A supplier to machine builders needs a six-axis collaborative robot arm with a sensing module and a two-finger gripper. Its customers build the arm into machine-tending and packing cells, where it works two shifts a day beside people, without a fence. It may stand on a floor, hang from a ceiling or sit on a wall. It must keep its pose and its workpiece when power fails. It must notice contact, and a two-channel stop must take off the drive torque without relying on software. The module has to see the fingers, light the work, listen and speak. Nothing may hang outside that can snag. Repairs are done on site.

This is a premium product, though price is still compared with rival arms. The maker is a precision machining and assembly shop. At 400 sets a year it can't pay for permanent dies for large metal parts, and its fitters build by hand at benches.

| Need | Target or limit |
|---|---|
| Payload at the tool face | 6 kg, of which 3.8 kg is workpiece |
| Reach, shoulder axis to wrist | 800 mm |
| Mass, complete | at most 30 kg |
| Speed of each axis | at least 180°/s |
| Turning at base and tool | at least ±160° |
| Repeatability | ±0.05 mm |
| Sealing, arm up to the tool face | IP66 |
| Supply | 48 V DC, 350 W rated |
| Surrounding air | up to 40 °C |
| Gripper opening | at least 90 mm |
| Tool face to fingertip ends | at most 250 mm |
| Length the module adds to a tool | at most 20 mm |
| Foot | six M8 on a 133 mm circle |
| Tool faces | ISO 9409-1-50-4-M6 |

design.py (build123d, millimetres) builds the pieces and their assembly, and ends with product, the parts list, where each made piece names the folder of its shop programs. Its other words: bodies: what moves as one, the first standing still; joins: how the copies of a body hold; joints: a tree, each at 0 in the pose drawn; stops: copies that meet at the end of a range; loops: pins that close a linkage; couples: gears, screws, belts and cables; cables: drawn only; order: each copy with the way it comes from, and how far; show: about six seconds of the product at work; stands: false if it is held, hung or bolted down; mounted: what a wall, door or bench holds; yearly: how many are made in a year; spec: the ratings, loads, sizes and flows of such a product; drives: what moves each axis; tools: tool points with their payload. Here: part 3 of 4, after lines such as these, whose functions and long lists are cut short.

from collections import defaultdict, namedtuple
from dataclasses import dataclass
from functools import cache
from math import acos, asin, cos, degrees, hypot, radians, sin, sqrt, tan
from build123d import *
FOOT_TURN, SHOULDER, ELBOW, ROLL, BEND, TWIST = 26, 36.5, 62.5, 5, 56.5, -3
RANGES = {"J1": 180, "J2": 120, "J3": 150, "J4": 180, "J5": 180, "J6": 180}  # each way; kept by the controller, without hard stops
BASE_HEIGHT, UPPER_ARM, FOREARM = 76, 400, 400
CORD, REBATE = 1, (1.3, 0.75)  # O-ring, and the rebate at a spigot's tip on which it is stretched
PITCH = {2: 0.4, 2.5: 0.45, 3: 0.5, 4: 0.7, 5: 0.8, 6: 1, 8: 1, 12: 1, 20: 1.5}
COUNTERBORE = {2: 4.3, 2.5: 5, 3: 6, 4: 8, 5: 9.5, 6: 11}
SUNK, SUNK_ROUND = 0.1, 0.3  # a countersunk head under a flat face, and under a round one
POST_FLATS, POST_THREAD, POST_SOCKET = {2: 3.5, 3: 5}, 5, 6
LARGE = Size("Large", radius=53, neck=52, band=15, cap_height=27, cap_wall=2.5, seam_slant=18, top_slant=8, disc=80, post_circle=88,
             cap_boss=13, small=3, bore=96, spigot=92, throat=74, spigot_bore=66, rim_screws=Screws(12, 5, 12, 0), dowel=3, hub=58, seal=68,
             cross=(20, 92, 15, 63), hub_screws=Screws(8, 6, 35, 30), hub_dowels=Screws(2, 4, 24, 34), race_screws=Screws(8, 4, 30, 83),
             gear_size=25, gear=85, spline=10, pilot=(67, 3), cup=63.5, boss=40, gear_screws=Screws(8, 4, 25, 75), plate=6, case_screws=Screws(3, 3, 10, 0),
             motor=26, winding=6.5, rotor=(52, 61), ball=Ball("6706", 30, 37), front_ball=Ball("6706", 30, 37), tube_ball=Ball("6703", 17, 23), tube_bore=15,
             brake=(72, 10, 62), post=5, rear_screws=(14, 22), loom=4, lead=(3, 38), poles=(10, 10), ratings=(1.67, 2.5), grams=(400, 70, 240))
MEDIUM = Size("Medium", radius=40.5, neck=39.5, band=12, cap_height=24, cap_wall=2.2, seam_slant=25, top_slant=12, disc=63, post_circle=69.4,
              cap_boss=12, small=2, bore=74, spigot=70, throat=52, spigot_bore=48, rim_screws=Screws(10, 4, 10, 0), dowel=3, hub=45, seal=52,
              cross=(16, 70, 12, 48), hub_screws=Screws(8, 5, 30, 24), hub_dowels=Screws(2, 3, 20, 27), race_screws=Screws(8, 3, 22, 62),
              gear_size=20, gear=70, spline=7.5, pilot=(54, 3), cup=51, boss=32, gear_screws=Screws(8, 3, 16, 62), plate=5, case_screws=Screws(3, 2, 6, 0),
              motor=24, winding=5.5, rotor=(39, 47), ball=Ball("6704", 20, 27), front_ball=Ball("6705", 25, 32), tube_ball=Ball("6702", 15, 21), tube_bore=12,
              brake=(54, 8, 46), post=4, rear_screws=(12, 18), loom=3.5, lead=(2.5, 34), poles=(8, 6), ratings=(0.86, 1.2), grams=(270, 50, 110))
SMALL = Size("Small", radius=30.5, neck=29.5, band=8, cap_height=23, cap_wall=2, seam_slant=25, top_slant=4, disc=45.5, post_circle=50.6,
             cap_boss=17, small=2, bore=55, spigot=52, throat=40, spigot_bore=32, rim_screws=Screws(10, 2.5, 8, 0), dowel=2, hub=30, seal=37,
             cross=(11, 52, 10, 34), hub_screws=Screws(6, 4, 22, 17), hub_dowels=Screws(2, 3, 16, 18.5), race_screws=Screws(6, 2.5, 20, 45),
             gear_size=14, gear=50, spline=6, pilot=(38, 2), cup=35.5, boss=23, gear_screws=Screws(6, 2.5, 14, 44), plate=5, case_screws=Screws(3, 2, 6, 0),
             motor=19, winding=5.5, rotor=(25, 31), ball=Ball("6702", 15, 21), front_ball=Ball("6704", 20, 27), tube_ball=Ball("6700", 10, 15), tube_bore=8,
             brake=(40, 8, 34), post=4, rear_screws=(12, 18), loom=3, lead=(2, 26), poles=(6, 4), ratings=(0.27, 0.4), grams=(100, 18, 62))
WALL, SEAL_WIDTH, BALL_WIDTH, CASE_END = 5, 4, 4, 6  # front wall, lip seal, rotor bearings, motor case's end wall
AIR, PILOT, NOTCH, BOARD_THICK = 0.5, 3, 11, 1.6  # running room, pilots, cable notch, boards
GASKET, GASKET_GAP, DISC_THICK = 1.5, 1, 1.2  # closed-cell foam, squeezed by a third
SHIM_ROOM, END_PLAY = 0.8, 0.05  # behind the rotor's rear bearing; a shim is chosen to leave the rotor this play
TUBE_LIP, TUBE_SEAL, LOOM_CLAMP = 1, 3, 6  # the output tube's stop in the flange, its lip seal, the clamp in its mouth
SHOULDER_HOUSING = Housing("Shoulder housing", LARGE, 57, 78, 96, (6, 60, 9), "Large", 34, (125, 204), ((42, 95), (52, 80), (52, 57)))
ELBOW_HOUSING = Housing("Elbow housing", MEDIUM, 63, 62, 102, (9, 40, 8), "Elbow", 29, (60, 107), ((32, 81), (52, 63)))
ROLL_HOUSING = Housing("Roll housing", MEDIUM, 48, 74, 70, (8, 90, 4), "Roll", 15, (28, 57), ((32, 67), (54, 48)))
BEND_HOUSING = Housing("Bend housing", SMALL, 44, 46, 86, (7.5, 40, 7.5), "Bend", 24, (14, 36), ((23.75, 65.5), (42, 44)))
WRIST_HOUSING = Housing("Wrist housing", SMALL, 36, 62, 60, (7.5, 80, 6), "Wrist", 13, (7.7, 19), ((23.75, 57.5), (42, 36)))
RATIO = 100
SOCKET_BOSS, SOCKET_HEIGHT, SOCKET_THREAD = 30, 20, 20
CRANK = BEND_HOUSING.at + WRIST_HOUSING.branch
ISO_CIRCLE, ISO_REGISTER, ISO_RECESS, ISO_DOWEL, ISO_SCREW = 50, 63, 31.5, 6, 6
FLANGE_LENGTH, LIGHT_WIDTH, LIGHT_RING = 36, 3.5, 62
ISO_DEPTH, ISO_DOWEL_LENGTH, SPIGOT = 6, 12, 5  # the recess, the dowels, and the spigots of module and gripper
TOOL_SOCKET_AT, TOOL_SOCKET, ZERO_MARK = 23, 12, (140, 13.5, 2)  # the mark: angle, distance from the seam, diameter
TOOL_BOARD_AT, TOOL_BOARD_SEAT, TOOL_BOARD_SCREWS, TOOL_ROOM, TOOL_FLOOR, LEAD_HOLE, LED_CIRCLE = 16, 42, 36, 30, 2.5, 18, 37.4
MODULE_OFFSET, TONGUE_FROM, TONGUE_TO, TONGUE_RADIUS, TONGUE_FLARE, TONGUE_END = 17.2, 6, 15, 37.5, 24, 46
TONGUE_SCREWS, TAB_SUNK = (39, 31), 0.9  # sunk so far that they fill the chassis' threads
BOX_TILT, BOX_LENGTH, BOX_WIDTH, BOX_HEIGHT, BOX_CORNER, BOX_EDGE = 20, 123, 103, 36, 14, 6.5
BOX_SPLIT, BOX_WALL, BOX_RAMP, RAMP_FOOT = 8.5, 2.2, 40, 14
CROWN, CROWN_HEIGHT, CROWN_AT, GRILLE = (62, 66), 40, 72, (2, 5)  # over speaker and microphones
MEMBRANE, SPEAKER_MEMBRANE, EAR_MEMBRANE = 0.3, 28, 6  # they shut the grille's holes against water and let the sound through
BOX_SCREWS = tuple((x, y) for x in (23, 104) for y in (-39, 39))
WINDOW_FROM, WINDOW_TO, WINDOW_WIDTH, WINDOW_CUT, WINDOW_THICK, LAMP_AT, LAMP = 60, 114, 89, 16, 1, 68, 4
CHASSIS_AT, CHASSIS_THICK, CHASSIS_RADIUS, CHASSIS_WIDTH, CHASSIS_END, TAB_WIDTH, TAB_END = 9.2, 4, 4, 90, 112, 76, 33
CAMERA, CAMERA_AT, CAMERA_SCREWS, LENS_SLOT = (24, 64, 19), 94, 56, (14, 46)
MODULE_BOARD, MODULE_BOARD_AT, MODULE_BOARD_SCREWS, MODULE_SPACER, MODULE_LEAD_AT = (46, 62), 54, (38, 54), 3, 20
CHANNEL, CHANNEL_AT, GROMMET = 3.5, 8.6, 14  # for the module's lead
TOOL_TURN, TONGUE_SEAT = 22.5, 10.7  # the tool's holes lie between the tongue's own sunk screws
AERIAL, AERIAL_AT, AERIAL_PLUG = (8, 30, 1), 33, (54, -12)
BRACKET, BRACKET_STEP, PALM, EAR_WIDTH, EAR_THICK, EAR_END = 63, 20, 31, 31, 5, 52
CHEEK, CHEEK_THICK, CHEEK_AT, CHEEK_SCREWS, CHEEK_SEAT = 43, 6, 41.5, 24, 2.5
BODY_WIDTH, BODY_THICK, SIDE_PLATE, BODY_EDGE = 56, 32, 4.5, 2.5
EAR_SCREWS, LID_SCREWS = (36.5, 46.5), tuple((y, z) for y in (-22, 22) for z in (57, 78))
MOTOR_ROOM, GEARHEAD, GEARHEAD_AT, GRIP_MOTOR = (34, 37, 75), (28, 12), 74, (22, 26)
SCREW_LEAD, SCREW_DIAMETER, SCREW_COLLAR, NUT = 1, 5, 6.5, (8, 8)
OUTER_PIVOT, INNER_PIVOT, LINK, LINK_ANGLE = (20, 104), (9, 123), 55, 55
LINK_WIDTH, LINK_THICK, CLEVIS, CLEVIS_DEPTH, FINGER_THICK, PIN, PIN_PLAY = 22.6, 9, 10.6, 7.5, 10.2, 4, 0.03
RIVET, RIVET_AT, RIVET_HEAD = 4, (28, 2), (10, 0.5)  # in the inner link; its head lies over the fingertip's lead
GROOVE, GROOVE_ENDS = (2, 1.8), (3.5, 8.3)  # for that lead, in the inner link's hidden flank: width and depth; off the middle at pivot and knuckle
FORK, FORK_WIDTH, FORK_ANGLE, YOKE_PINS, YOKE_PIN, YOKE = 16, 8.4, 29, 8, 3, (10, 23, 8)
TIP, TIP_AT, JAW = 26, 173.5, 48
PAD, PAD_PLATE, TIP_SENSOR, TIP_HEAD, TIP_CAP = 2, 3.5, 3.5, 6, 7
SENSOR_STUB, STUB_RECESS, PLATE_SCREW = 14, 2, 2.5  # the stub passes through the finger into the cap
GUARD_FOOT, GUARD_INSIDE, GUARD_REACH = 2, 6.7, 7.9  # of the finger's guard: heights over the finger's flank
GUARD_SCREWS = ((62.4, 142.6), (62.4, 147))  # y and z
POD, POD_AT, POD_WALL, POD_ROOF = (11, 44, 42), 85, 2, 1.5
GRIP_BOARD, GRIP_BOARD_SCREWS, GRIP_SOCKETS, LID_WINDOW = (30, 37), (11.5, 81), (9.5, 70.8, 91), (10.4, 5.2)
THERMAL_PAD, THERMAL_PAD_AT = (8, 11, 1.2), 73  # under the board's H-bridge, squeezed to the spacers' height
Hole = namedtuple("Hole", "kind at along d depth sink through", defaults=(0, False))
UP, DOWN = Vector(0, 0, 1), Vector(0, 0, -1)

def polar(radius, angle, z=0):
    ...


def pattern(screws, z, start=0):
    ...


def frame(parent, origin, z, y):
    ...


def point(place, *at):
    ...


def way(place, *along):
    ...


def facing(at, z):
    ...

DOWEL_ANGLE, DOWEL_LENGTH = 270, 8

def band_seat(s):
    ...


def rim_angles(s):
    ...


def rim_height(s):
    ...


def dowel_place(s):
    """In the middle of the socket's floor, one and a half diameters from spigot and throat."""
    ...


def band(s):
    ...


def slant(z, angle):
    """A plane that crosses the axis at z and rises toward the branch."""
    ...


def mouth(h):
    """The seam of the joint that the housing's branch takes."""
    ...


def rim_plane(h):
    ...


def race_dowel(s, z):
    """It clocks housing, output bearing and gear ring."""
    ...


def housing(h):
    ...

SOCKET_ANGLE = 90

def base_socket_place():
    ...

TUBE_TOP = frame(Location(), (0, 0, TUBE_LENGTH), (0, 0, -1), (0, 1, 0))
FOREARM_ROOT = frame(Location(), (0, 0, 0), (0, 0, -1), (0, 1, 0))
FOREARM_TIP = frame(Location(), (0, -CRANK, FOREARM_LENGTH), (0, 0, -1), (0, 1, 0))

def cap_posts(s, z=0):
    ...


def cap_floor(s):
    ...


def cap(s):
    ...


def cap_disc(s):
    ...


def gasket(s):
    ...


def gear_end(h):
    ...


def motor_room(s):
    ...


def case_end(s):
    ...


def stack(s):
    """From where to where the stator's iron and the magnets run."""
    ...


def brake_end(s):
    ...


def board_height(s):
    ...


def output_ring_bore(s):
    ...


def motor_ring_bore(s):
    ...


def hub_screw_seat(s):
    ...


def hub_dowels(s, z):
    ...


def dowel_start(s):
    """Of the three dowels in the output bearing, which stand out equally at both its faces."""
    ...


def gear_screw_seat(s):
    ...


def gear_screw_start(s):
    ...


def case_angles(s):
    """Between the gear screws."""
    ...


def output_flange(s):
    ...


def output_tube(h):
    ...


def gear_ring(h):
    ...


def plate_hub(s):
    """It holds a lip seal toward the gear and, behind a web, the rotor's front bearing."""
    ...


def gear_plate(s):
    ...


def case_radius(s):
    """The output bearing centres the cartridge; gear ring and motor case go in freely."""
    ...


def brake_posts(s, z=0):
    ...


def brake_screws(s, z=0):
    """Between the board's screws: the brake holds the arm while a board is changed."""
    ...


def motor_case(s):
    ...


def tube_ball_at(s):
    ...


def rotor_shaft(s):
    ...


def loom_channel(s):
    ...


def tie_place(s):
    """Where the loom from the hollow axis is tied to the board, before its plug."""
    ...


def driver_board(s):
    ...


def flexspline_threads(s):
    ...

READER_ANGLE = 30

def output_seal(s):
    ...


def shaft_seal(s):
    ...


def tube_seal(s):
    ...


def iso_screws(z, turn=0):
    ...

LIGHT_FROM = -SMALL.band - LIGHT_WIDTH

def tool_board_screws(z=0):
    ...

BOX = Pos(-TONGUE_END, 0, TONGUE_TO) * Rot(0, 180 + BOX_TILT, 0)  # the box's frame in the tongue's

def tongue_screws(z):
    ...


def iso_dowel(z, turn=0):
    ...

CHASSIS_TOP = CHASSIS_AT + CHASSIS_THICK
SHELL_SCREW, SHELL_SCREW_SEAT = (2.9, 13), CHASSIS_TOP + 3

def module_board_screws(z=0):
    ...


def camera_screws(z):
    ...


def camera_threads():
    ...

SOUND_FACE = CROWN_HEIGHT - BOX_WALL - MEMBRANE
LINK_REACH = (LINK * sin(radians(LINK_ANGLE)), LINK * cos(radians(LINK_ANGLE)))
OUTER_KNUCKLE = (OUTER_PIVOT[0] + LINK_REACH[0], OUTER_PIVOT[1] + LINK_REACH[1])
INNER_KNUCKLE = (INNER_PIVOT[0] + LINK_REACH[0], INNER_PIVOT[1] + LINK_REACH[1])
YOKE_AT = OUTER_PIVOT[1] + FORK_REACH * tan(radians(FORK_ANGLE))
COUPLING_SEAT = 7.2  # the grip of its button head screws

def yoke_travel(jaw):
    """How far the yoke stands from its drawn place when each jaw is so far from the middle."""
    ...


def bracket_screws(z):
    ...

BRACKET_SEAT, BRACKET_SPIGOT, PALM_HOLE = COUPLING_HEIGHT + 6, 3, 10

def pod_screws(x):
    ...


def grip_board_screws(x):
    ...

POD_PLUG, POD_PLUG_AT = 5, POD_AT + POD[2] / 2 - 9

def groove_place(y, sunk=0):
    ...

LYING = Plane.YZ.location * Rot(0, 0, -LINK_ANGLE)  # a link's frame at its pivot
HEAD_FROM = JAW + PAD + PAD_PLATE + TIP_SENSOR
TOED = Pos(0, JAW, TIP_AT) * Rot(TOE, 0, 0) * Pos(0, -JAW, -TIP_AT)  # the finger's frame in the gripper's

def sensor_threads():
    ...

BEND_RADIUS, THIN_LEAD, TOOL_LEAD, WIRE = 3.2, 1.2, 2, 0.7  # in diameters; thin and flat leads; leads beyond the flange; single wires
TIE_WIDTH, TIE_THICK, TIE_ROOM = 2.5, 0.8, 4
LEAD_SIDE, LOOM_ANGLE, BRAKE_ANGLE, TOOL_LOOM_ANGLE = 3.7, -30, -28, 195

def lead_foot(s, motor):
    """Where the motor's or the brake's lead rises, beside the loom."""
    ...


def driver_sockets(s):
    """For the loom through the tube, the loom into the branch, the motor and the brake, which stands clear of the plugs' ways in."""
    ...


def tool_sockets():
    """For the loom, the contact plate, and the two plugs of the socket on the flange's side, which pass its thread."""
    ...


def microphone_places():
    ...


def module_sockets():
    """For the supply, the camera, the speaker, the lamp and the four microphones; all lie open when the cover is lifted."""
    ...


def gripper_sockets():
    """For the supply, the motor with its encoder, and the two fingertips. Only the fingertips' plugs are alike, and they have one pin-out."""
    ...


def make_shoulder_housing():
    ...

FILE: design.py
def make_large_motor_case():
    return motor_case(LARGE)


def make_large_rotor_shaft():
    return rotor_shaft(LARGE)


def make_large_gear_plate():
    return gear_plate(LARGE)


def make_large_gear_ring():
    return gear_ring(SHOULDER_HOUSING)


def make_large_output_flange():
    return output_flange(LARGE)


def make_large_output_tube():
    return output_tube(SHOULDER_HOUSING)


def make_large_driver_board():
    return driver_board(LARGE)


def make_large_cap_gasket():
    return gasket(LARGE)


def make_large_cap():
    return cap(LARGE)


def make_large_cap_disc():
    return cap_disc(LARGE)


def make_elbow_housing():
    return housing(ELBOW_HOUSING)


def make_medium_motor_case():
    return motor_case(MEDIUM)


def make_medium_rotor_shaft():
    return rotor_shaft(MEDIUM)


def make_medium_gear_plate():
    return gear_plate(MEDIUM)


def make_elbow_gear_ring():
    return gear_ring(ELBOW_HOUSING)


def make_medium_output_flange():
    return output_flange(MEDIUM)


def make_elbow_output_tube():
    return output_tube(ELBOW_HOUSING)


def make_medium_driver_board():
    return driver_board(MEDIUM)


def make_medium_cap_gasket():
    return gasket(MEDIUM)


def make_medium_cap():
    return cap(MEDIUM)


def make_medium_cap_disc():
    return cap_disc(MEDIUM)


def make_roll_housing():
    return housing(ROLL_HOUSING)


def make_roll_gear_ring():
    return gear_ring(ROLL_HOUSING)


def make_roll_output_tube():
    return output_tube(ROLL_HOUSING)


def make_bend_housing():
    return housing(BEND_HOUSING)


def make_small_motor_case():
    return motor_case(SMALL)


def make_small_rotor_shaft():
    return rotor_shaft(SMALL)


def make_small_gear_plate():
    return gear_plate(SMALL)


def make_bend_gear_ring():
    return gear_ring(BEND_HOUSING)


def make_small_output_flange():
    return output_flange(SMALL)


def make_bend_output_tube():
    return output_tube(BEND_HOUSING)


def make_small_driver_board():
    return driver_board(SMALL)


def make_small_cap_gasket():
    return gasket(SMALL)


def make_small_cap():
    return cap(SMALL)


def make_small_cap_disc():
    return cap_disc(SMALL)


def make_wrist_housing():
    return housing(WRIST_HOUSING)


def make_wrist_gear_ring():
    return gear_ring(WRIST_HOUSING)


def make_wrist_output_tube():
    return output_tube(WRIST_HOUSING)


def make_large_band():
    return band(LARGE)


def make_medium_band():
    return band(MEDIUM)


def make_small_band():
    return band(SMALL)


# ================================================================ where the links stand
def leaning(angle):
    return Rot(0, angle, 0)


J1_SEAM = Pos(0, 0, BASE_HEIGHT)
UPPER = Pos(0, SHOULDER_HOUSING.branch + SHOULDER_HOUSING.at, BASE_HEIGHT + SHOULDER_HOUSING.at) * leaning(SHOULDER)
J2_SEAM = frame(UPPER, (0, -SHOULDER_HOUSING.at, 0), (0, 1, 0), (0, 0, 1))
J3_SEAM = frame(UPPER, (0, -ELBOW_HOUSING.at, UPPER_ARM), (0, 1, 0), (0, 0, -1))
LOWER = UPPER * Pos(0, -ELBOW_HOUSING.at - ROLL_HOUSING.branch, UPPER_ARM) * leaning(ELBOW)
J4_SEAM = frame(LOWER, (0, 0, ROLL_HOUSING.at), (0, 0, -1), (0, 1, 0))
FOREARM_PLACE = LOWER * Rot(0, 0, ROLL) * Pos(0, 0, ROLL_HOUSING.at)
WRIST = LOWER * Rot(0, 0, ROLL) * Pos(0, 0, FOREARM)
J5_SEAM = frame(WRIST, (0, -WRIST_HOUSING.branch, 0), (0, -1, 0), (0, 0, -1))
J6_SEAM = frame(WRIST * leaning(BEND), (0, 0, WRIST_HOUSING.at), (0, 0, -1), (0, -1, 0))
FLANGE_PLACE = J6_SEAM * Rot(0, 0, -TWIST)
TOOL = frame(FLANGE_PLACE, (0, 0, -FLANGE_LENGTH), (0, 0, -1), (0, -1, 0))
MODULE = TOOL * BOX
GRIPPER = TOOL * Pos(0, 0, MODULE_OFFSET)
BASE_PLACE = Rot(0, 0, FOOT_TURN)
TUBE_PLACE = J2_SEAM * mouth(SHOULDER_HOUSING)
TOOL_BOARD_PLACE = FLANGE_PLACE * Pos(0, 0, -TOOL_BOARD_AT)
MODULE_BOARD_PLACE = MODULE * Pos(MODULE_BOARD_AT, 0, CHASSIS_TOP + MODULE_SPACER)
GRIP_BOARD_PLACE = GRIPPER * Pos(BODY_THICK / 2 + 1, 0, POD_AT) * Plane.YZ.location

# seam: the housing's frame; taker: the same seam as the link on the output sees it; loom: the one that passes its hollow axis
Joint = namedtuple("Joint", "name housing seam taker case output pose speed loom")
JOINTS = (Joint("J1", SHOULDER_HOUSING, J1_SEAM, BASE_PLACE * J1_SEAM, "shoulder", "base", 0, 200, LARGE.loom),
          Joint("J2", SHOULDER_HOUSING, J2_SEAM, J1_SEAM * mouth(SHOULDER_HOUSING), "upper arm", "shoulder", SHOULDER, 200, LARGE.loom),
          Joint("J3", ELBOW_HOUSING, J3_SEAM, J4_SEAM * mouth(ROLL_HOUSING), "upper arm", "elbow", ELBOW, 200, MEDIUM.loom),
          Joint("J4", ROLL_HOUSING, J4_SEAM, FOREARM_PLACE * FOREARM_ROOT, "elbow", "forearm", ROLL, 200, SMALL.loom),
          Joint("J5", BEND_HOUSING, J5_SEAM, J6_SEAM * mouth(WRIST_HOUSING), "forearm", "wrist", BEND, 230, SMALL.loom),
          Joint("J6", WRIST_HOUSING, J6_SEAM, FLANGE_PLACE, "wrist", "tool", TWIST, 230, SMALL.loom))

# ================================================================ the list of pieces
WHITE, CAP_WHITE, BLUE = "#f2f2f2 paint", "#f2f2f2 plastic", "#2f74e0 plastic"
SILVER, GREY, BLACK = "anodised aluminium", "#9c9ea1 paint", "black paint"
CAST, BAR, STEEL = "aluminium A356", "aluminium 6061-T6", "steel C45"
PIECES, PLACES, BODIES, JOINS = {}, defaultdict(list), defaultdict(list, base=[]), []


def made(name, material, finish, **more):
    PIECES[name] = {"folder": name.lower().replace(" ", "_"), "material": material, "finish": finish, **more}
    return name


def bought(name, sold_as, finish="steel", **more):
    PIECES[name] = {"bought": sold_as, "finish": finish, **more}
    return name


def threads(holes):
    return [{"male": False, "d": h.d, "pitch": PITCH[h.d], "from": h.at, "to": h.at + h.along * h.depth} for h in holes]


def stud(d, length):
    return {"male": True, "d": d, "pitch": PITCH[d], "from": [0, 0, 0], "to": [0, 0, -length]}


def socket_cap(m, length):
    return bought(f"Cap screw M{m:g}x{length}", f"ISO4762 M{m:g}x{length}", "blackened steel")


def flat_head(m, length, finish="blackened steel"):
    return bought(f"Countersunk screw M{m:g}x{length}", f"ISO10642 M{m:g}x{length}", finish)


def button_head(m, length):
    return bought(f"Button screw M{m:g}x{length}", f"ISO7380 M{m:g}x{length}", "blackened steel")


def pin(d, length):
    return bought(f"Dowel {d}x{length}", f"ISO2338 {d}x{length}")


def diamond_pin():
    return bought("Diamond pin", f"diamond locating pin {ISO_DOWEL} x {ISO_DOWEL_LENGTH}, hardened and ground", material="bearing steel 100Cr6")


def sealing_screw(m, length):
    return bought(f"Sealing screw M{m:g}x{length}", f"socket cap sealing screw M{m:g} x {length}, O-ring under the head", "stainless steel",
                  material="stainless steel 304", threads=[stud(m, length)])


def post(m, height):
    return bought(f"Post M{m}x{height}", f"steel hexagon spacer M{m} x {height}, male and female", "zinc steel", material="free-cutting steel 11SMnPb30",
                  threads=[stud(m, POST_THREAD), *threads([Hole("tapped", UP * height, DOWN, m, POST_SOCKET)])])


def sleeve(m, height):
    return bought(f"Spacer M{m}x{height}", f"broaching spacer for M{m}, {height} long", "brass", material="brass C360")


def ball_bearing(ball, place, outer, inner):
    """Gives the copies of its two rings, each on its body."""
    name = next((f"{s.name} ball bearing" for s in (LARGE, MEDIUM, SMALL) if s.ball == ball), f"Ball bearing {ball.name}")
    clearance = " C3" if any(s.tube_ball == ball for s in (LARGE, MEDIUM, SMALL)) else ""  # the wave generator's press fit closes these
    sold_as = f"sealed ball bearing {ball.name}-2RS{clearance}, {ball.bore} x {ball.outside} x {BALL_WIDTH}"
    return [copy(bought(f"{name} {ring} ring", sold_as, material="bearing steel 100Cr6"), place, body) for ring, body in (("outer", outer), ("inner", inner))]


def shaft_sealing(name, seal):
    return bought(name, "radial shaft seal {} x {} x {}".format(*seal), "black rubber", material="rubber NBR")


def socket_name(k):
    return f"{'Standing' if k.standing else 'Lying'} socket {k.poles} x {k.pitch:g} x {k.height:g}"


def copy(piece, place, body):
    """Places one more copy of a piece, and gives its name."""
    PLACES[piece].append(place)
    BODIES[body].append(name := f"{piece}-{len(PLACES[piece])}")
    return name


def put(what, direction=None, travel=40):
    step = {"put": what if isinstance(what, list) else [what]}
    return step if direction is None else {**step, "from": direction, "travel": travel}


def group(name, steps, direction, travel):
    return [{"group": name, "steps": steps}, put("@" + name, direction, travel)]


def join(how, *pairs):
    JOINS.extend([a, b, how] for a, b in pairs)


def fitted(board, place, sockets, body, *under):
    """The steps that solder a board's sockets, and what else hangs under it."""
    upper, lower = [], list(under)
    for k, at in sockets:
        piece = bought(socket_name(k), f"latching wire-to-board socket with plug, {k.poles} poles, pitch {k.pitch:g}", "white plastic", material="PBT-GF30")
        (upper if at.position.Z else lower).append(copy(piece, place * at, body))
    join("solder", *((name, board) for name in upper + lower))
    return [put(board), *(put(names, way(place, side), 10) for names, side in ((upper, UP), (lower, DOWN)) if names)]


def on_spacers(board, m, height, place, spots, body):
    """The step that presses a board's spacers into it."""
    names = [copy(sleeve(m, height), place * Pos(at), body) for at in spots]
    join("press", *((name, board) for name in names))
    return put(names, way(place, DOWN), 10)


def radial_screws(piece, place, radius, height, turns, body):
    return [put(copy(piece, place * facing(polar(radius, a, height), polar(1, a)), body), way(place, polar(1, a)), 20) for a in turns]


def spigot_dowel(s, place, body, holder):
    name = copy(pin(s.dowel, DOWEL_LENGTH), place * Pos(dowel_place(s) + UP * (1 - DOWEL_LENGTH / 2)), body)
    join("glue" if s is SMALL else "press", (name, holder))  # the smallest dowel is bonded with retaining compound
    return put(name, way(place, DOWN), 15)


def spigot_seal(s, place, body):
    ring = bought(f"{s.name} O-ring", f"O-ring {s.spigot - 4 * CORD} x {CORD}", "black rubber", material="rubber NBR")
    return put(copy(ring, place * Pos(0, 0, -s.band), body), way(place, DOWN), 15)


def close_seam(s, place, body, link, split=90):
    """Screws a spigot into its link and springs the band over the screws."""
    screws = radial_screws(flat_head(s.rim_screws.m, s.rim_screws.length), place, band_seat(s) - SUNK_ROUND, rim_height(s), rim_angles(s), body)
    cover = copy(made(f"{s.name} band", "stainless spring steel 301", "stainless steel", flexible=True), place * Pos(0, 0, 0.15 - s.band) * Rot(0, 0, split),
                 body)
    join("clamp", (cover, link))
    return [*screws, {"put": [cover], "in_place": "opened"}]


def cap_post_height(h):
    return round(h.rim + h.size.cap_boss - gear_end(h) - case_end(h.size))


HINGES, COUPLES, DRIVES, NAMES = [], [], [], {}

def build_joint(j):
    """One joint, complete in its housing: gives the steps of its assembly."""
    h, s, n = j.housing, j.housing.size, j.housing.size.name
    seam, taker, case, output, spin = j.seam, j.taker, j.case, j.output, f"{j.name} rotor"
    motor, rear, front = seam * Pos(0, 0, gear_end(h)), way(seam, UP), way(seam, DOWN)
    brake_at, encoder_at, board_at = (motor * Pos(0, 0, z(s)) for z in (case_end, brake_end, board_height))
    rim = seam * Pos(0, 0, h.rim)
    gear_set = f"strain wave reducer, component set, size {s.gear_size}{' flat' if h in (ROLL_HOUSING, WRIST_HOUSING) else ''}, {RATIO}:1"
    motor_kit = f"frameless servo motor {s.gear} x {s.motor}, 48 V, {s.ratings[0]} N m"
    cross = "crossed roller bearing {} x {} x {} with mounting holes".format(*s.cross)
    brake_unit = f"spring-applied holding brake {s.brake[0]} x {s.brake[1]}, 24 V 3 W, {s.ratings[1]} N m"
    own = h.gear_set

    shell = copy(made(h.name, CAST, WHITE), seam, case)
    can = copy(made(f"{n} motor case", BAR, "aluminium"), motor, case)
    coil = copy(bought(f"{n} stator", motor_kit, "copper", grams=s.grams[0]), motor, case)
    magnets = copy(bought(f"{n} rotor", motor_kit, grams=s.grams[1]), motor, spin)
    shaft = copy(made(f"{n} rotor shaft", STEEL, "steel"), motor, spin)
    plate = copy(made(f"{n} gear plate", STEEL, "blackened steel"), motor, case)
    front_ball = ball_bearing(s.front_ball, motor * Pos(0, 0, plate_hub(s) - BALL_WIDTH), case, spin)
    rear_ball = ball_bearing(s.ball, motor * Pos(0, 0, motor_room(s)), case, spin)
    tube_ball = ball_bearing(s.tube_ball, motor * Pos(0, 0, tube_ball_at(s)), spin, output)
    shim = copy(bought(f"{n} rotor shim", f"shim ring for a {s.ball.outside} mm bearing seat, about {SHIM_ROOM - END_PLAY:g} thick, chosen in steps of 0.02",
                       material="spring steel"), motor * Pos(0, 0, motor_room(s) + BALL_WIDTH), case)
    # these two keep the gear's grease from motor, brake and encoders
    outer_seal = copy(shaft_sealing(f"{n} rotor seal", shaft_seal(s)), motor * facing(UP * SEAL_WIDTH, DOWN), case)
    inner_seal = copy(shaft_sealing(f"{n} tube seal", tube_seal(s)), motor * facing(UP * (tube_ball_at(s) - AIR), DOWN), spin)
    cam = copy(bought(f"{own} wave generator", gear_set, material="bearing steel 100Cr6"), motor, spin)
    spline = copy(bought(f"{own} circular spline", gear_set, material="ductile iron"), motor, case)
    cup = copy(bought(f"{own} flexspline", gear_set, material="alloy steel 42CrMo4", threads=threads(flexspline_threads(s))), taker, output)
    ring = copy(made(f"{own} gear ring", STEEL, "blackened steel"), motor, case)
    races = [copy(bought(f"{n} output bearing {which} ring", cross, material="bearing steel 100Cr6"), place, body)
             for which, place, body in (("outer", seam, case), ("inner", taker, output))]
    clocking = copy(pin(s.dowel, s.hub_dowels.length), seam * Pos(race_dowel(s, dowel_start(s))), case)
    driving = [copy(pin(s.hub_dowels.m, s.hub_dowels.length), taker * Pos(at), output) for at in hub_dowels(s, dowel_start(s))]
    holder = copy(bought(f"{n} brake", brake_unit, "blackened steel", grams=s.grams[2] * 0.9), brake_at, case)
    disc = copy(bought(f"{n} brake disc", brake_unit, grams=s.grams[2] * 0.1), brake_at, spin)
    fast = copy(bought(f"{n} motor encoder ring", f"magnetic encoder ring on hub, bore {motor_ring_bore(s)} H6", "dark grey plastic",
                       material="stainless steel 430"), encoder_at, spin)
    slow = copy(bought(f"{n} output encoder ring", f"absolute magnetic encoder ring, bore {output_ring_bore(s)} H6", "dark grey plastic",
                       material="stainless steel 430"), encoder_at, output)
    seal = copy(shaft_sealing(f"{n} lip seal", output_seal(s)), seam, case)
    flange = copy(made(f"{n} output flange", STEEL, "nickel"), taker, output)
    tube = copy(made(f"{own} output tube", "stainless steel 304", "stainless steel"), taker, output)
    clamp = copy(bought(f"Loom clamp {s.tube_bore} x {j.loom:g}", f"slit cable bush for a {s.tube_bore} mm hole and a {j.loom:g} mm loom", "black rubber",
                        material="rubber EPDM"), taker * Pos(0, 0, hub_screw_seat(s) + TUBE_LIP), output)
    tie = copy(bought(f"{n} loom tie", f"cable tie {TIE_WIDTH} wide", "white plastic", material="PA6", flexible=True), board_at * tie_place(s), case)
    board = copy(made(f"{n} driver board", "FR4", "green plastic"), board_at, case)
    reader = copy(bought(f"{n} encoder reader", f"two-track encoder read head 3.3 V, size {s.gear_size}", "black plastic", material="FR4"),
                  board_at * Rot(0, 0, READER_ANGLE), case)
    rubber = copy(made(f"{n} cap gasket", "foam", "dark grey rubber"), seam * Location(rim_plane(h)), case)
    lid = copy(made(f"{n} cap", "PC-ABS", CAP_WHITE), rim, case)
    inlay = copy(made(f"{n} cap disc", "PC-ABS", BLUE), rim * Location(slant(s.cap_height, s.top_slant)) * Pos(0, 0, 0.3 - DISC_THICK), case)

    def screws(piece, place, spots, body, head=UP):
        return put([copy(piece, place * facing(at, head), body) for at in spots], way(place, head), 45)

    join("press", (front_ball[1], shaft), (rear_ball[1], shaft), (tube_ball[0], shaft), (inner_seal, shaft), (cam, shaft), (fast, shaft), (outer_seal, plate),
         (seal, shell), (clocking, races[0]), *((p, races[1]) for p in driving), (tube, flange), (slow, tube), (clamp, tube))
    join("glue", (coil, can), (magnets, shaft), (inlay, lid), (rubber, shell))  # the gasket is self-adhesive
    join("tie", (tie, board))
    # the screwed faces of the gear's room are bedded in anaerobic flange sealant, which seals screws and dowels and can be parted again
    join("glue", (races[0], shell), (races[0], ring), (races[1], flange), (races[1], cup), (spline, ring))
    rotating = [put(shaft), put(magnets, front, 50), put(front_ball, front, 30), put(rear_ball, rear, 30), put(tube_ball, front, 20), put(inner_seal, front, 15)]
    cartridge = [put(can), put(shim, front, 70), put(coil, front, 70), *group(f"{j.name} rotor", rotating, front, 90),
                 *group(f"{j.name} gear plate", [put(plate), put(outer_seal, front, 15)], front, 40),
                 *radial_screws(flat_head(s.case_screws.m, s.case_screws.length), motor, case_radius(s) - 0.2, s.plate / 2, case_angles(s), case),
                 # wave generator and encoder ring are pressed on while an anvil still reaches the shaft's other end
                 put(cam, front), put([holder, disc], rear), screws(socket_cap(s.small, s.rear_screws[0]), motor, brake_screws(s, brake_end(s)), case),
                 put(fast, rear, 20), put(spline, front), put(ring, front),
                 screws(socket_cap(s.gear_screws.m, s.gear_screws.length), motor, pattern(s.gear_screws, gear_screw_seat(s), gear_screw_start(s)), case, DOWN),
                 put(cup, front, 60), *group(f"{j.name} output bearing", [put(races), put([clocking, *driving], front, 30)], front, 40),
                 screws(post(s.small, cap_post_height(h)), motor, cap_posts(s, case_end(s)), case)]
    steps = [put(shell), *group(f"{j.name} cartridge", cartridge, rear, 140),
             screws(flat_head(s.race_screws.m, s.race_screws.length), seam, pattern(s.race_screws, SUNK), case, DOWN),
             put(seal, front, 20),
             *group(f"{j.name} output", [put(flange), put(tube, rear, 40), spigot_dowel(s, taker, output, flange), spigot_seal(s, taker, output)], front, 140),
             screws(socket_cap(s.hub_screws.m, s.hub_screws.length), taker, pattern(s.hub_screws, hub_screw_seat(s)), output, DOWN),
             put(clamp, front, 20), put(slow, rear),
             *group(f"{j.name} board", [*fitted(board, board_at, driver_sockets(s), case, reader),
                                        on_spacers(board, s.small, s.post, encoder_at, brake_posts(s), case), {"put": [tie], "in_place": "tied"}], rear, 60),
             screws(socket_cap(s.small, s.rear_screws[1]), motor, brake_posts(s, board_height(s) + BOARD_THICK), case)]
    closing = [put(rubber, rear, 70), put(lid, rear, 70), screws(sealing_screw(s.small, 6), rim, cap_posts(s, cap_floor(s)), case),
               put(inlay, way(rim, slant(0, s.top_slant).z_dir), 15)]

    # J1 and J2 ride on their own outputs; the others turn the link beyond them
    riding, sense = j.name in ("J1", "J2"), 1 if j.name in ("J1", "J2", "J3") else -1
    HINGES.append({"name": j.name, "type": "hinge", "on": output if riding else case, "moves": case if riding else output, "at": seam.position,
                   "axis": rear * sense,
                   "range": [-RANGES[j.name] - j.pose, RANGES[j.name] - j.pose]})
    HINGES.append({"name": spin, "type": "hinge", "on": case, "moves": spin, "at": motor.position, "axis": rear * sense})
    COUPLES.append({"follows": spin, "drive": j.name, "ratio": RATIO if riding else -RATIO, "between": [cam, cup], "unit": True})
    DRIVES.append({"joint": j.name, "by": [coil, magnets], "rated": h.torque[0], "peak": h.torque[1], "speed": j.speed, "brake": True})
    NAMES[j.name] = shell
    return steps, closing


def build_arm():
    (j1, j2, j3, j4, j5, j6), built = JOINTS, {j.name: build_joint(j) for j in JOINTS}

    def mount(j, direction):
        return group(j.name + " joint", built[j.name][0], direction, 150)

    def outputs(j, link, split=90):
        return close_seam(j.housing.size, j.taker, j.output, link, split)

    base = copy(made("Base", CAST, WHITE), BASE_PLACE, "base")
    outward = polar(1, SOCKET_ANGLE)
    socket = copy(bought("Base socket", "panel socket M20, 48 V 20 A and bus, IP67", "nickel", grams=45, threads=[stud(SOCKET_THREAD, 12)]),
                  BASE_PLACE * facing(base_socket_place(), outward), "base")
    steps = [put(base), put(socket, way(BASE_PLACE, outward))]
    steps += [*mount(j1, way(j1.seam, UP)), *outputs(j1, base), *mount(j2, way(j2.seam, UP)), *outputs(j2, NAMES["J1"], 180)]

    tube, tube_top = copy(made("Upper arm tube", CAST, WHITE), TUBE_PLACE, "upper arm"), TUBE_PLACE * TUBE_TOP
    along = way(TUBE_PLACE, UP)
    steps += [*group("upper arm", [put(tube), spigot_dowel(LARGE, TUBE_PLACE, "upper arm", tube), spigot_dowel(MEDIUM, tube_top, "upper arm", tube),
                                   spigot_seal(LARGE, TUBE_PLACE, "upper arm"), spigot_seal(MEDIUM, tube_top, "upper arm")], along, 40),
              *close_seam(LARGE, TUBE_PLACE, "upper arm", NAMES["J2"], 270), *mount(j3, along), *close_seam(MEDIUM, tube_top, "upper arm", NAMES["J3"], 270),
              *mount(j4, way(j3.seam, DOWN)), *outputs(j3, NAMES["J4"])]

    forearm, tip = copy(made("Forearm", CAST, WHITE), FOREARM_PLACE, "forearm"), FOREARM_PLACE * FOREARM_TIP
    along = way(FOREARM_PLACE, UP)
    steps += [*group("forearm", [put(forearm), spigot_dowel(SMALL, tip, "forearm", forearm), spigot_seal(SMALL, tip, "forearm")], along, 40),
              *outputs(j4, forearm),
              *mount(j5, along), *close_seam(SMALL, tip, "forearm", NAMES["J5"]), *mount(j6, way(j5.seam, DOWN)), *outputs(j5, NAMES["J6"], 0)]

    rear, outward = way(FLANGE_PLACE, UP), Vector(1, 0, 0)
    flange = copy(made("Tool flange", BAR, "aluminium"), FLANGE_PLACE, "tool")
    light = copy(made("Light ring", "acrylic", "#6db9ff plastic"), FLANGE_PLACE * Pos(0, 0, LIGHT_FROM), "tool")
    board = copy(made("Tool board", "FR4", "green plastic"), TOOL_BOARD_PLACE, "tool")
    screws = [copy(socket_cap(2, 6), FLANGE_PLACE * Pos(at), "tool") for at in tool_board_screws(BOARD_THICK - TOOL_BOARD_AT)]
    socket = copy(bought("Tool socket", "panel socket M12, 12 poles, 24 V 1 A, with dust cap", "dark grey plastic", grams=12, threads=[stud(TOOL_SOCKET, 9)]),
                  FLANGE_PLACE * facing((ISO_REGISTER / 2 - 1, 0, -TOOL_SOCKET_AT), outward), "tool")
    contacts = copy(bought("Contact plate", "sealed contact plate with four gold rings and lead, 24 V 3 A", "black plastic", material="PBT-GF30"),
                    FLANGE_PLACE * Pos(0, 0, ISO_DEPTH - FLANGE_LENGTH), "tool")
    join("glue", (light, flange), (contacts, flange))
    steps += [*group("tool flange", [put(flange), put(socket, way(FLANGE_PLACE, outward)), put(light, rear), put(contacts, rear),
                                     *group("tool board", fitted(board, TOOL_BOARD_PLACE, tool_sockets(), "tool"), rear, 40), put(screws, rear)], -rear, 30),
              *outputs(j6, flange)]
    return [*steps, *(step for j in JOINTS for step in built[j.name][1])]


def build_module():
    up, out = way(MODULE, UP), way(TOOL, UP)
    tongue = copy(made("Module tongue", BAR, WHITE), TOOL, "tool")
    chassis = copy(made("Module chassis", "stainless steel 304", "stainless steel"), MODULE, "tool")
    tray, cover = (copy(made(name, "PC-ABS", CAP_WHITE), MODULE, "tool") for name in ("Module tray", "Module cover"))
    window = copy(made("Module window", "acrylic", "black plastic"), MODULE, "tool")
    camera = copy(bought("Camera", "3D camera module, 5 V 3 W", "dark grey paint", grams=85, threads=threads(camera_threads())),
                  MODULE * Pos(CAMERA_AT, 0, CHASSIS_TOP), "tool")
    lamp = copy(bought("Work light", "white LED lamp with lens, 3 V 60 mA", "white plastic", grams=1), MODULE * Pos(LAMP_AT, 0, 0), "tool")
    speaker = copy(bought("Speaker", "speaker 26 mm, 8 ohm 1 W", "black plastic", grams=6), MODULE * Pos(CROWN_AT, 0, SOUND_FACE), "tool")
    ears = [copy(bought("Microphone", "microphone capsule 4 mm, 3.3 V", grams=0.2), MODULE * Pos(at + UP * SOUND_FACE), "tool") for at in microphone_places()]
    membranes = [copy(bought(f"{name} membrane", f"acoustic membrane {d} mm, polyester film, IP67, adhesive rim on both faces", "black plastic",
                             material="PET"), place, "tool")
                 for name, d in (("Speaker", SPEAKER_MEMBRANE), ("Microphone", EAR_MEMBRANE)) for place in PLACES[name]]
    aerial = copy(bought("Aerial", "self-adhesive aerial 2.4 GHz with lead", "black plastic", grams=1), MODULE * Pos(AERIAL_AT, 0, BOX_HEIGHT - BOX_WALL), "tool")
    board = copy(made("Module board", "FR4", "green plastic"), MODULE_BOARD_PLACE, "tool")
    board_screws = [copy(socket_cap(2, 8), MODULE * Pos(at), "tool") for at in module_board_screws(CHASSIS_TOP + MODULE_SPACER + BOARD_THICK)]
    camera_bolts = [copy(socket_cap(3, 8), MODULE * facing(at, DOWN), "tool") for at in camera_screws(CHASSIS_AT)]
    tab_screws = [copy(flat_head(4, 12, "stainless steel"), TOOL * Pos(at), "tool") for at in tongue_screws(TONGUE_TO - TAB_SUNK)]
    shell_screws = [copy(bought("Shell screw", "TAPPING {}x{}".format(*SHELL_SCREW), "zinc steel"), MODULE * Pos(x, y, SHELL_SCREW_SEAT), "tool")
                    for x, y in BOX_SCREWS]
    locator = copy(diamond_pin(), TOOL * Pos(iso_dowel(0)), "tool")
    bolts = [copy(socket_cap(ISO_SCREW, 20), TOOL * Pos(at), "tool") for at in iso_screws(TONGUE_SEAT)]
    insert = copy(bought("Contact insert", "contact insert with four spring pins, four gold rings and lead, 24 V 3 A", "black plastic", material="PBT-GF30"),
                  TOOL, "tool")
    grommet = copy(bought("Grommet", f"open grommet for a {GROMMET} mm hole", "black rubber", material="rubber EPDM"),
                   MODULE * Pos(MODULE_LEAD_AT, 0, CHASSIS_AT), "tool")
    join("glue", (window, tray), (lamp, tray), (aerial, cover), *((m, cover) for m in membranes), *zip([speaker, *ears], membranes), (insert, tongue))
    join("press", (locator, tongue))
    join("glue", (locator, tongue))  # retaining compound, so that it stays when the module comes off
    circuit = [*fitted(board, MODULE_BOARD_PLACE, module_sockets(), "tool"), on_spacers(board, 2, MODULE_SPACER, MODULE, module_board_screws(CHASSIS_TOP), "tool")]
    steps = [put(chassis), put(grommet, up, 10), put(camera, up), put(camera_bolts, -up), *group("module board", circuit, up, 40), put(board_screws, up),
             *group("module tray", [put(tray), put(lamp, up), put(window, -up)], -up, 30),
             *group("module cover", [put(cover), put([aerial, *membranes], -up), put([speaker, *ears], -up)], up, 50), put(shell_screws, up),
             *group("module tongue", [put(tongue), put([locator, insert], -out)], out, 30), put(tab_screws, out)]
    return [*group("module", steps, out, 30), put(bolts, out)]


LOOPS, STOPS = [], []


def build_gripper():
    out, across = way(GRIPPER, UP), way(GRIPPER, 1, 0, 0)
    coupling = copy(made("Gripper coupling", BAR, BLACK), GRIPPER, "tool")
    locator = copy(diamond_pin(), GRIPPER * Rot(0, 0, TOOL_TURN) * Pos(iso_dowel(0)), "tool")
    bolts = [copy(button_head(ISO_SCREW, 20), GRIPPER * Pos(at), "tool") for at in iso_screws(COUPLING_SEAT, TOOL_TURN)]
    bracket = copy(made("Gripper bracket", BAR, SILVER), GRIPPER, "tool")
    bracket_bolts = [copy(socket_cap(5, 16), GRIPPER * Pos(at.rotate(Axis.Z, 90)), "tool") for at in bracket_screws(BRACKET_SEAT)]
    bolt_plugs = [copy(bought("Screw plug", f"flush plug for a {COUNTERBORE[5]} mm hole", "light grey plastic", material="TPE"),
                       GRIPPER * Pos(at.rotate(Axis.Z, 90)), "tool") for at in bracket_screws(PALM)]
    body, lid, pod = (copy(made(name, BAR, GREY), GRIPPER, "tool") for name in ("Gripper body", "Gripper lid", "Gripper pod"))
    unit = f"spindle drive 24 V 20 W: motor with encoder, planetary gearhead and lead screw {SCREW_DIAMETER} x {SCREW_LEAD}"
    motor = copy(bought("Gripper motor", unit, "blackened steel", grams=95), GRIPPER, "tool")
    screw = copy(bought("Lead screw", unit, material="stainless steel 304"), GRIPPER, "lead screw")
    nut = copy(bought("Lead nut", unit, "bronze", material="phosphor bronze",
                      threads=[{**stud(NUT[0], NUT[1] / 2), "from": [0, 0, NUT[1] / 2]}]), GRIPPER * Pos(0, 0, YOKE_AT), "yoke")
    yoke = copy(made("Yoke", STEEL, "blackened steel"), GRIPPER * Pos(0, 0, YOKE_AT), "yoke")

    def cross_pin(d, length, place, y, z, on):
        return copy(pin(d, length), place * Pos(-length / 2, y, z) * Rot(0, 90, 0), on)

    yoke_pins = [cross_pin(YOKE_PIN, 22, GRIPPER, side * YOKE_PINS, YOKE_AT, "yoke") for side in (-1, 1)]
    join("press", *((p, yoke) for p in yoke_pins))
    join("glue", (nut, yoke))  # screwed in with thread locker
    HINGES.append({"name": "grip", "type": "slide", "on": "tool", "moves": "yoke", "at": point(GRIPPER, 0, 0, YOKE_AT), "axis": out,
                   "range": [yoke_travel(0), yoke_travel(50)]})
    HINGES.append({"name": "lead screw", "type": "hinge", "on": "tool", "moves": "lead screw", "at": point(GRIPPER, 0, 0, GEARHEAD_AT + GEARHEAD[1] / 2),
                   "axis": out})
    COUPLES.append({"follows": "lead screw", "drive": "grip", "ratio": -360 / SCREW_LEAD, "between": [screw, nut], "unit": True})
    DRIVES.append({"joint": "grip", "by": [motor, screw], "rated": 720, "peak": 800, "speed": 7, "brake": False})

    fingers, pivot_pins, pads, cheeks = [], [], [], []
    for side, place in (("right", GRIPPER), ("left", GRIPPER * Rot(0, 0, 180))):
        flank, axis = way(place, 0, 1, 0), way(place, 1, 0, 0)
        tip = frame(place * TOED, (0, JAW, TIP_AT), (0, 1, 0), (0, 0, 1))
        outer = copy(made("Outer link", "aluminium 7075-T6", SILVER), place * Pos(0, *OUTER_PIVOT) * LYING, f"{side} outer link")
        inner = copy(made("Inner link", BAR, SILVER), place * Pos(0, *INNER_PIVOT) * LYING, f"{side} inner link")
        rivet_at = place * Pos(0, *INNER_PIVOT) * LYING * facing((LINK_THICK / 2, *RIVET_AT), (1, 0, 0))
        rivet = copy(bought("Link rivet", f"push rivet {RIVET} x {LINK_THICK} with flat head", "light grey plastic", material="PA6"), rivet_at, f"{side} inner link")
        jaw = f"{side} finger"
        finger = copy(made("Finger", BAR, GREY), place * TOED, jaw)
        guard = copy(made("Finger guard", BAR, GREY), place * TOED, jaw)
        guard_screws = [copy(socket_cap(2, 6), place * TOED * facing((FINGER_THICK / 2 + GUARD_FOOT, y, z), (1, 0, 0)), jaw) for y, z in GUARD_SCREWS]
        knuckles = [cross_pin(PIN, 22, place, *at, jaw) for at in (OUTER_KNUCKLE, INNER_KNUCKLE)]
        pivot_pins += [cross_pin(PIN, 28, place, *at, "tool") for at in (OUTER_PIVOT, INNER_PIVOT)]
        sensor = copy(bought("Fingertip sensor", "six-axis force sensor 24 mm, 5 V", "black plastic", grams=9, threads=threads(sensor_threads())), tip, jaw)
        end, plate = (copy(made(name, BAR, SILVER), tip, jaw) for name in ("Tip cap", "Pad plate"))
        pads.append(pad := copy(made("Pad", "rubber NBR", "black rubber"), tip, jaw))
        end_screw = copy(flat_head(6, 12), tip * Pos(0, 0, HEAD_FROM + TIP_HEAD + TIP_CAP - JAW - SUNK), jaw)
        plate_screw = copy(flat_head(PLATE_SCREW, 6), tip * facing((0, 0, PAD + SUNK), DOWN), jaw)
        join("press", *((k, finger) for k in knuckles), (rivet, inner))
        join("glue", (pad, plate))
        toward, fork = way(place, 0, *LINK_REACH).normalized(), way(place, 0, -cos(radians(FORK_ANGLE)), sin(radians(FORK_ANGLE)))
        back = way(tip, UP)
        fingers += group(jaw, [put(finger), put(sensor, -back), put(end, back), put(end_screw, back), put(plate, -back), put(plate_screw, -back), put(pad, -back),
                               *group(f"{side} inner link", [put(inner), put(rivet, way(rivet_at, UP), 15)], -toward, 30), put(outer, -toward, 30),
                               put(knuckles, axis), put(guard, axis), put(guard_screws, axis)], -fork, 30)
        for name, on, at in ((f"{side} outer link", "tool", OUTER_PIVOT), (f"{side} inner link", "tool", INNER_PIVOT),
                             (jaw, f"{side} outer link", OUTER_KNUCKLE)):
            HINGES.append({"name": name, "type": "hinge", "on": on, "moves": name, "at": point(place, 0, *at), "axis": axis})
        LOOPS.append({"between": [f"{side} inner link", jaw], "at": point(place, 0, *INNER_KNUCKLE), "axis": axis})
        LOOPS.append({"between": [f"{side} outer link", "yoke"], "type": "slot", "at": point(place, 0, YOKE_PINS, YOKE_AT), "axis": axis, "along": fork})
        ear = BODY_WIDTH / 2 + EAR_THICK
        seat = frame(place, (0, ear, CHEEK_AT), (0, 1, 0), (0, 0, 1))
        cheeks += [put([copy(flat_head(4, 12, "stainless steel"), place * facing((0, ear - SUNK, z), (0, 1, 0)), "tool") for z in EAR_SCREWS], flank),
                   put(copy(made("Gripper cheek", BAR, SILVER), seat, "tool"), flank),
                   put([copy(socket_cap(3, 6), seat * Pos(x * CHEEK_SCREWS / 2, 0, CHEEK_SEAT), "tool") for x in (-1, 1)], flank)]
    STOPS.extend([{"joint": "grip", "at": yoke_travel(0), "between": pads}, {"joint": "grip", "at": yoke_travel(50), "between": [nut, screw]}])

    face, lid_face = Vector(1, 0, 0), BODY_THICK / 2
    lid_screws = [copy(flat_head(3, 10), GRIPPER * facing((lid_face - SUNK, y, z), face), "tool") for y, z in LID_SCREWS]
    spacers = [copy(bought("Board spacer", "nylon spacer 2.2 x 4 x 1", "white plastic", material="PA6"), GRIPPER * facing(at, face), "tool")
               for at in grip_board_screws(lid_face)]
    cooler = copy(bought("Thermal pad", "self-adhesive thermal gap pad {} x {} x {}, 3 W/mK".format(*THERMAL_PAD), "grey rubber", material="silicone"),
                  GRIPPER * Pos(lid_face, 0, THERMAL_PAD_AT) * Plane.YZ.location, "tool")
    board = copy(made("Gripper board", "FR4", "green plastic"), GRIP_BOARD_PLACE, "tool")
    board_screws = [copy(socket_cap(2, 6), GRIPPER * facing(at, face), "tool") for at in grip_board_screws(lid_face + 1 + BOARD_THICK)]
    pod_bolts = [copy(socket_cap(2, 12), GRIPPER * facing(at, face), "tool") for at in pod_screws(lid_face + 8)]
    plug = copy(bought("Pod plug", f"blanking plug for a {POD_PLUG} mm hole", "black rubber", material="TPE"),
                GRIPPER * facing((lid_face + 5, -POD[1] / 2, POD_PLUG_AT), (0, -1, 0)), "tool")
    stem = copy(bought("Contact stem", "contact stem with four spring pins and lead, 24 V 3 A", "black plastic", material="PBT-GF30"), GRIPPER, "tool")
    join("press", (plug, pod), (locator, coupling), *((p, bracket) for p in bolt_plugs))
    join("glue", (cooler, lid), (locator, coupling))  # the pin gets retaining compound, so that it stays at a change of tool
    join("glue", (stem, body), *((p, body) for p in pivot_pins))  # the pins are bonded with retaining compound, so that they add no play
    works = [put([motor, screw, nut]), *group("yoke", [put(yoke), put(yoke_pins, across)], out, 30), *fingers]
    hand = [put(body), put(stem, -out, 15), *group("linkage", works, across, 40), put(pivot_pins, across), put(lid, across), put(lid_screws, across),
            put([*spacers, cooler], across),
            *group("gripper board", fitted(board, GRIP_BOARD_PLACE, gripper_sockets(), "tool"), across, 30),
            put(board_screws, across), *group("pod", [put(pod), put(plug, way(GRIPPER, 0, -1, 0))], across, 30), put(pod_bolts, across)]
    return [*group("coupling", [put(coupling), put(locator, -out, 15)], out, 40), put(bolts, out), put(bracket, out), put(bracket_bolts, out),
            put(bolt_plugs, out, 10), *group("hand", hand, out, 60), *cheeks]


ORDER = [*build_arm(), *build_module(), *build_gripper()]


# ================================================================ cables
def cable(d, finish, *corners):
    """A cable through corners (body, point), each rounded to its least radius."""
    through = [[*corners[0], (corners[1][1] - corners[0][1]).normalized()]]
    for (_, before), (body, at), (_, after) in zip(corners, corners[1:], corners[2:]):
        a, b = (at - before).normalized(), (after - at).normalized()
        half, radius = radians(a.get_angle(b)) / 2, BEND_RADIUS * d
        if half < 0.001:
            through.append([body, at, a])
            continue
        middle = at + (b - a).normalized() * radius * (1 / cos(half) - 1)
        through += [[body, at - a * radius * tan(half), a], *([[body, middle, (a + b).normalized()]] if half > 0.5 else []),
                    [body, at + b * radius * tan(half), b]]
    return {"d": d, "finish": finish, "through": [*through, [*corners[-1], (corners[-1][1] - corners[-2][1]).normalized()]]}


def on(body, place, *spots):
    return [(body, point(place, Vector(at))) for at in spots]


def entry(socket, before=0):
    """Where a lead enters its plug, or a point so far in front of it."""
    k, place = socket
    return point(place, 0, 0, k.height + before) if k.standing else point(place, 0, -before, k.height / 2)


def board_place(j):
    return j.seam * Pos(0, 0, gear_end(j.housing) + board_height(j.housing.size))


def through_tube(j):
    """From the board's inner socket and its tie through the hollow axis to the clamp. Between tie and clamp the loose cores lie in a slack bow, and twist."""
    s = j.housing.size
    mouth, end = entry(driver_sockets(s)[0]), gear_end(j.housing) + brake_end(s)
    bow = polar((s.tube_bore - j.loom) / 2 - AIR, LOOM_ANGLE + 180, end / 2)
    return [*on(j.case, board_place(j), mouth, (0, 0, mouth.Z)), *on(j.case, j.seam, (0, 0, end - 10), bow), *on(j.output, j.seam, (0, 0, 8), (0, 0, 0))]


def into_branch(j):
    """From the board's outer socket past brake and motor into the housing's branch."""
    mouth = entry(driver_sockets(j.housing.size)[1])
    return [*on(j.case, board_place(j), mouth, (0, loom_channel(j.housing.size), mouth.Z)), *on(j.case, j.seam, *((0, y, z) for y, z in j.housing.loom_way))]


def joint_leads(j):
    s, (loom, _, motor, brake) = j.housing.size, driver_sockets(j.housing.size)
    foot, over, down = lead_foot(s, True), BOARD_THICK + loom[0].height + s.lead[0] / 2 + 0.3, entry(motor, 3.6 * s.lead[0] + 4)
    start = lead_foot(s, False)
    return [cable(s.lead[0], "red rubber", *on(j.case, board_place(j), foot + UP * (stack(s)[1] + 3 - board_height(s)), foot + UP * over,
                                               (down.X, down.Y, over), entry(motor, s.lead[0] + 0.3), entry(motor))),
            cable(THIN_LEAD, "blue rubber", *on(j.case, board_place(j), start + DOWN * (s.post + 3), start + UP * entry(brake).Z, entry(brake)))]


def looms():
    j1, j2, j3, j4, j5, j6 = JOINTS
    inlet, plug = base_socket_place(), entry(tool_sockets()[0])
    crank = on("forearm", FOREARM_PLACE, (0, 0, 52), (0, -CRANK, 178))
    ways = [(LARGE, [*on("base", BASE_PLACE, inlet - polar(12, SOCKET_ANGLE), (0, 0, inlet.Z)), *through_tube(j1)[::-1]]),
            (LARGE, [*into_branch(j1), *through_tube(j2)[::-1]]),
            (MEDIUM, [*into_branch(j2), *into_branch(j3)[::-1]]),
            (MEDIUM, [*through_tube(j3), *into_branch(j4)[::-1]]),
            (SMALL, [*through_tube(j4), *crank, *into_branch(j5)[::-1]]),
            (SMALL, [*through_tube(j5), *into_branch(j6)[::-1]]),
            (SMALL, [*through_tube(j6), *on("tool", TOOL_BOARD_PLACE, (0, 0, plug.Z), plug)])]
    return [cable(s.loom, "black rubber", *corners) for s, corners in ways]


def flange_leads():
    """Flat leads from contact plate and tool socket. Each folds back under the board, and is long enough to be plugged while the board is lifted out."""
    _, to_plate, *outlets = tool_sockets()
    floor = TOOL_BOARD_AT + ISO_DEPTH + TOOL_FLOOR + 1 + THIN_LEAD / 2 - FLANGE_LENGTH
    ways = [[(-8, 0, floor), (12, 0, floor), entry(to_plate, 17.5), entry(to_plate)]]
    for side, socket in zip((1, -1), outlets):
        ways.append([(ISO_REGISTER / 2 - 10, side * 3.5, floor + 0.6), (-9, side * 4.5, floor + 0.6), entry(socket, 12.5), entry(socket)])
    return [cable(THIN_LEAD, "grey rubber", *on("tool", TOOL_BOARD_PLACE, *spots)) for spots in ways]

def module_leads():
    """The wires from the cover lie in a hairpin, so that it can be held aside to plug them."""
    inlet, camera, speaker, lamp, *ears = (entry(socket) + Vector(MODULE_BOARD_AT, 0, CHASSIS_TOP + MODULE_SPACER) for socket in module_sockets())
    roof, low, high, rear = SOUND_FACE, speaker.Z + 2.6, speaker.Z + 7.6, AERIAL_AT

    def at(*spots):
        return on("tool", MODULE, *spots)

    def hairpin(start, end):
        return [(rear, start[1], high), (rear, end.Y, low), (end.X, end.Y, low), end]

    pairs = [[(CROWN_AT, 0, roof - 5), (CROWN_AT, 0, high), *hairpin((0, 0), speaker)],
             [(LAMP_AT - LAMP / 2 - 1, 0, 4.5), (MODULE_LEAD_AT, 3, 4.5), (MODULE_LEAD_AT, 3, low), (lamp.X, lamp.Y, low), lamp]]
    for ear, socket in zip(microphone_places(), ears):
        over = [(ear.X - 2, ear.Y, roof - 1.2), (CROWN_AT, socket.Y, roof - 1.2), (CROWN_AT - 8, socket.Y, high)]
        start = over if ear.X > CROWN_AT else [(ear.X, ear.Y, roof - 2.2), (ear.X, ear.Y, high)]
        pairs.append([*start, *hairpin(start[-1], socket)])
    wires = [cable(WIRE, finish, *at(*(Vector(spot) + Vector(0, side) for spot in spots))) for spots in pairs
             for side, finish in ((0.45, "red rubber"), (-0.45, "black rubber"))]
    aerial, (x, y) = BOX_HEIGHT - BOX_WALL - THIN_LEAD / 2, AERIAL_PLUG
    return [cable(TOOL_LEAD, "black rubber", *on("tool", TOOL, (-LEAD_HOLE / 2, 0, CHANNEL_AT), (-TONGUE_END - 3, 0, CHANNEL_AT)),
                  *at((MODULE_LEAD_AT, 0, 5.5), (MODULE_LEAD_AT, 0, inlet.Z), inlet)),
            cable(THIN_LEAD, "grey rubber", *at((CAMERA_AT - CAMERA[0] / 2, camera.Y, CHASSIS_TOP + 15), (camera.X, camera.Y, CHASSIS_TOP + 15), camera)),
            cable(THIN_LEAD, "black rubber", *at((AERIAL_AT + AERIAL[0] / 2, y, aerial), (CROWN_AT + 4, y, aerial), (CROWN_AT + 4, y, low), (x, y, low),
                                                 (x, y, low - 4.5))), *wires]


def gripper_leads():
    """Each fingertip's lead is bonded with silicone into its inner link's groove, clear of the outer link, and has a slack bow in the body."""
    feed, motor, *tips = gripper_sockets()

    def board(socket, before):
        return on("tool", GRIP_BOARD_PLACE, entry(socket, before), entry(socket))

    leads = [cable(TOOL_LEAD, "black rubber", *on("tool", GRIPPER, (0, 0, MOTOR_ROOM[1]), (7, 13, 46)), *board(feed, 6.7)),
             cable(THIN_LEAD, "grey rubber", *on("tool", GRIPPER, (6.5, -GRIP_SOCKETS[0], GEARHEAD_AT - GRIP_MOTOR[1] + 4)), *board(motor, 4))]
    for side, place, socket in (("right", GRIPPER, tips[0]), ("left", GRIPPER * Rot(0, 0, 180), tips[1])):
        between, sensor, sunk = YOKE[1] / 2 + 1.3, HEAD_FROM - TIP_SENSOR / 2, GROOVE[1] - THIN_LEAD / 2
        leads.append(cable(THIN_LEAD, "grey rubber",
                           *on(f"{side} finger", place, (10, sensor, TIP_AT - 6.6), (10, sensor, TIP_AT - 10.5), (9, HEAD_FROM + 5, INNER_KNUCKLE[1] + 0.5)),
                           *on(f"{side} inner link", place * Pos(0, *INNER_PIVOT) * LYING, groove_place(LINK - 5, sunk), groove_place(8, sunk)),
                           *on("tool", place, (GROOVE_ENDS[0], between, INNER_PIVOT[1] - 8), (-3, between, OUTER_PIVOT[1]), (0, between, GRIP_SOCKETS[2] + 1)),
                           *board(socket, 2.5)))
    return leads


# Electrics. The control box is left out, with its mains fuse, earth, brake chopper and slow 15 A fuse for the 48 V; its cable plugs into the base socket.
#   48 V, 7 A rated, from the control box: base socket, then seven looms from board to board. The controller keeps the draw under 15 A at the base,
#       10 A beyond the shoulder and 6 A beyond the elbow. A loom is a bundle of loose, fine-stranded cores, one to a contact of a 2 mm plug (5 A and more each):
#       three, two or one of 0.5 mm2 for each pole by size, and a twisted CAN pair and two stop cores of 0.14 mm2.
#       The large boards pass the 48 V on through a slow 10 A fuse, the medium ones through one of 6.3 A, which guards the wrist; the tool board has one of 3 A.
#       Every driver board makes 12 V 0.3 A for its gate drivers and 3.3 V 0.2 A for its logic.
#   24 V 3 A, from the tool board's converter: 1.1 A for the gripper and 0.4 A for the module, by way of contact plate, insert and stem,
#       and 1 A for the tool socket, behind a resetting fuse of its own. The board's 3.3 V 0.1 A come straight from the 48 V.
#   5 V 1 A and 3.3 V 0.5 A on the module board; 5 V 0.2 A and 3.3 V 0.1 A on the gripper board.
#   Buses: the joints' CAN ends on the tool board. Module and gripper share one RS-485 pair, and the tool socket has another; both stand 70 V.
#   Motors J1 to J6: three-phase bridge on the joint's own board, red lead; 19 A peak on J1 and J2, 11 A on J3 and J4, 4.8 A on J5 and J6,
#       through three, two and one contact a phase. Their heat goes from the bonded stator through motor case and gear ring into the castings.
#   Brakes: 24 V 3 W coils, pulsed from 48 V by two low-side switches in series on the same board, blue lead; they close when the 48 V goes.
#   Encoders: the read head under each board reads the motor's ring and the output's ring; it is soldered to the board.
#   Stop button: on the control box and its pendant. Its two channels open the 48 V contactor, and each carries 48 V down a stop core. On every driver
#       board each holds one of two switches in series in the gate drivers' supply, which also holds the brake's second switch: either channel takes
#       the torque off and drops the brake without the microcontroller, which only reads them.
#   Light ring: six blue LEDs on the tool board. Tool inputs, and outputs with clamp diode and resetting fuse: tool board, two flat leads to the tool socket.
#   Camera: module board, grey lead, high-speed USB to the radio module, which sends ten depth frames a second (49 Mbit/s) by the aerial in the cover
#       to a computer beside the control box. Speaker, work light and four microphones (40 dB amplifiers): module board, a red and a black wire each.
#   Gripper motor, 24 V, limited to 1 A: H-bridge on the gripper board, grey six-core lead with its encoder's supply, ground and two channels.
#       The bridge's heat goes through vias and a thermal pad into the lid.
#   Fingertip sensors: gripper board, grey leads in the inner links. There is no fan.
# Each loom is threaded as its link goes on, with its plug turned lengthwise, and is then clamped and tied; the order lists no cables
CABLES = [*looms(), *(lead for j in JOINTS for lead in joint_leads(j)), *flange_leads(), *module_leads(), *gripper_leads()]


def copies(name, piece):
    return [place * piece for place in PLACES[name]]


if __name__ == "__main__":
    assembly = Compound(children=[
        *copies("Shoulder housing", make_shoulder_housing()),  # Shoulder housing
        *copies("Large motor case", make_large_motor_case()),  # Large motor case
        *copies("Large rotor shaft", make_large_rotor_shaft()),  # Large rotor shaft
        *copies("Large gear plate", make_large_gear_plate()),  # Large gear plate
        *copies("Large gear ring", make_large_gear_ring()),  # Large gear ring
        *copies("Large output flange", make_large_output_flange()),  # Large output flange
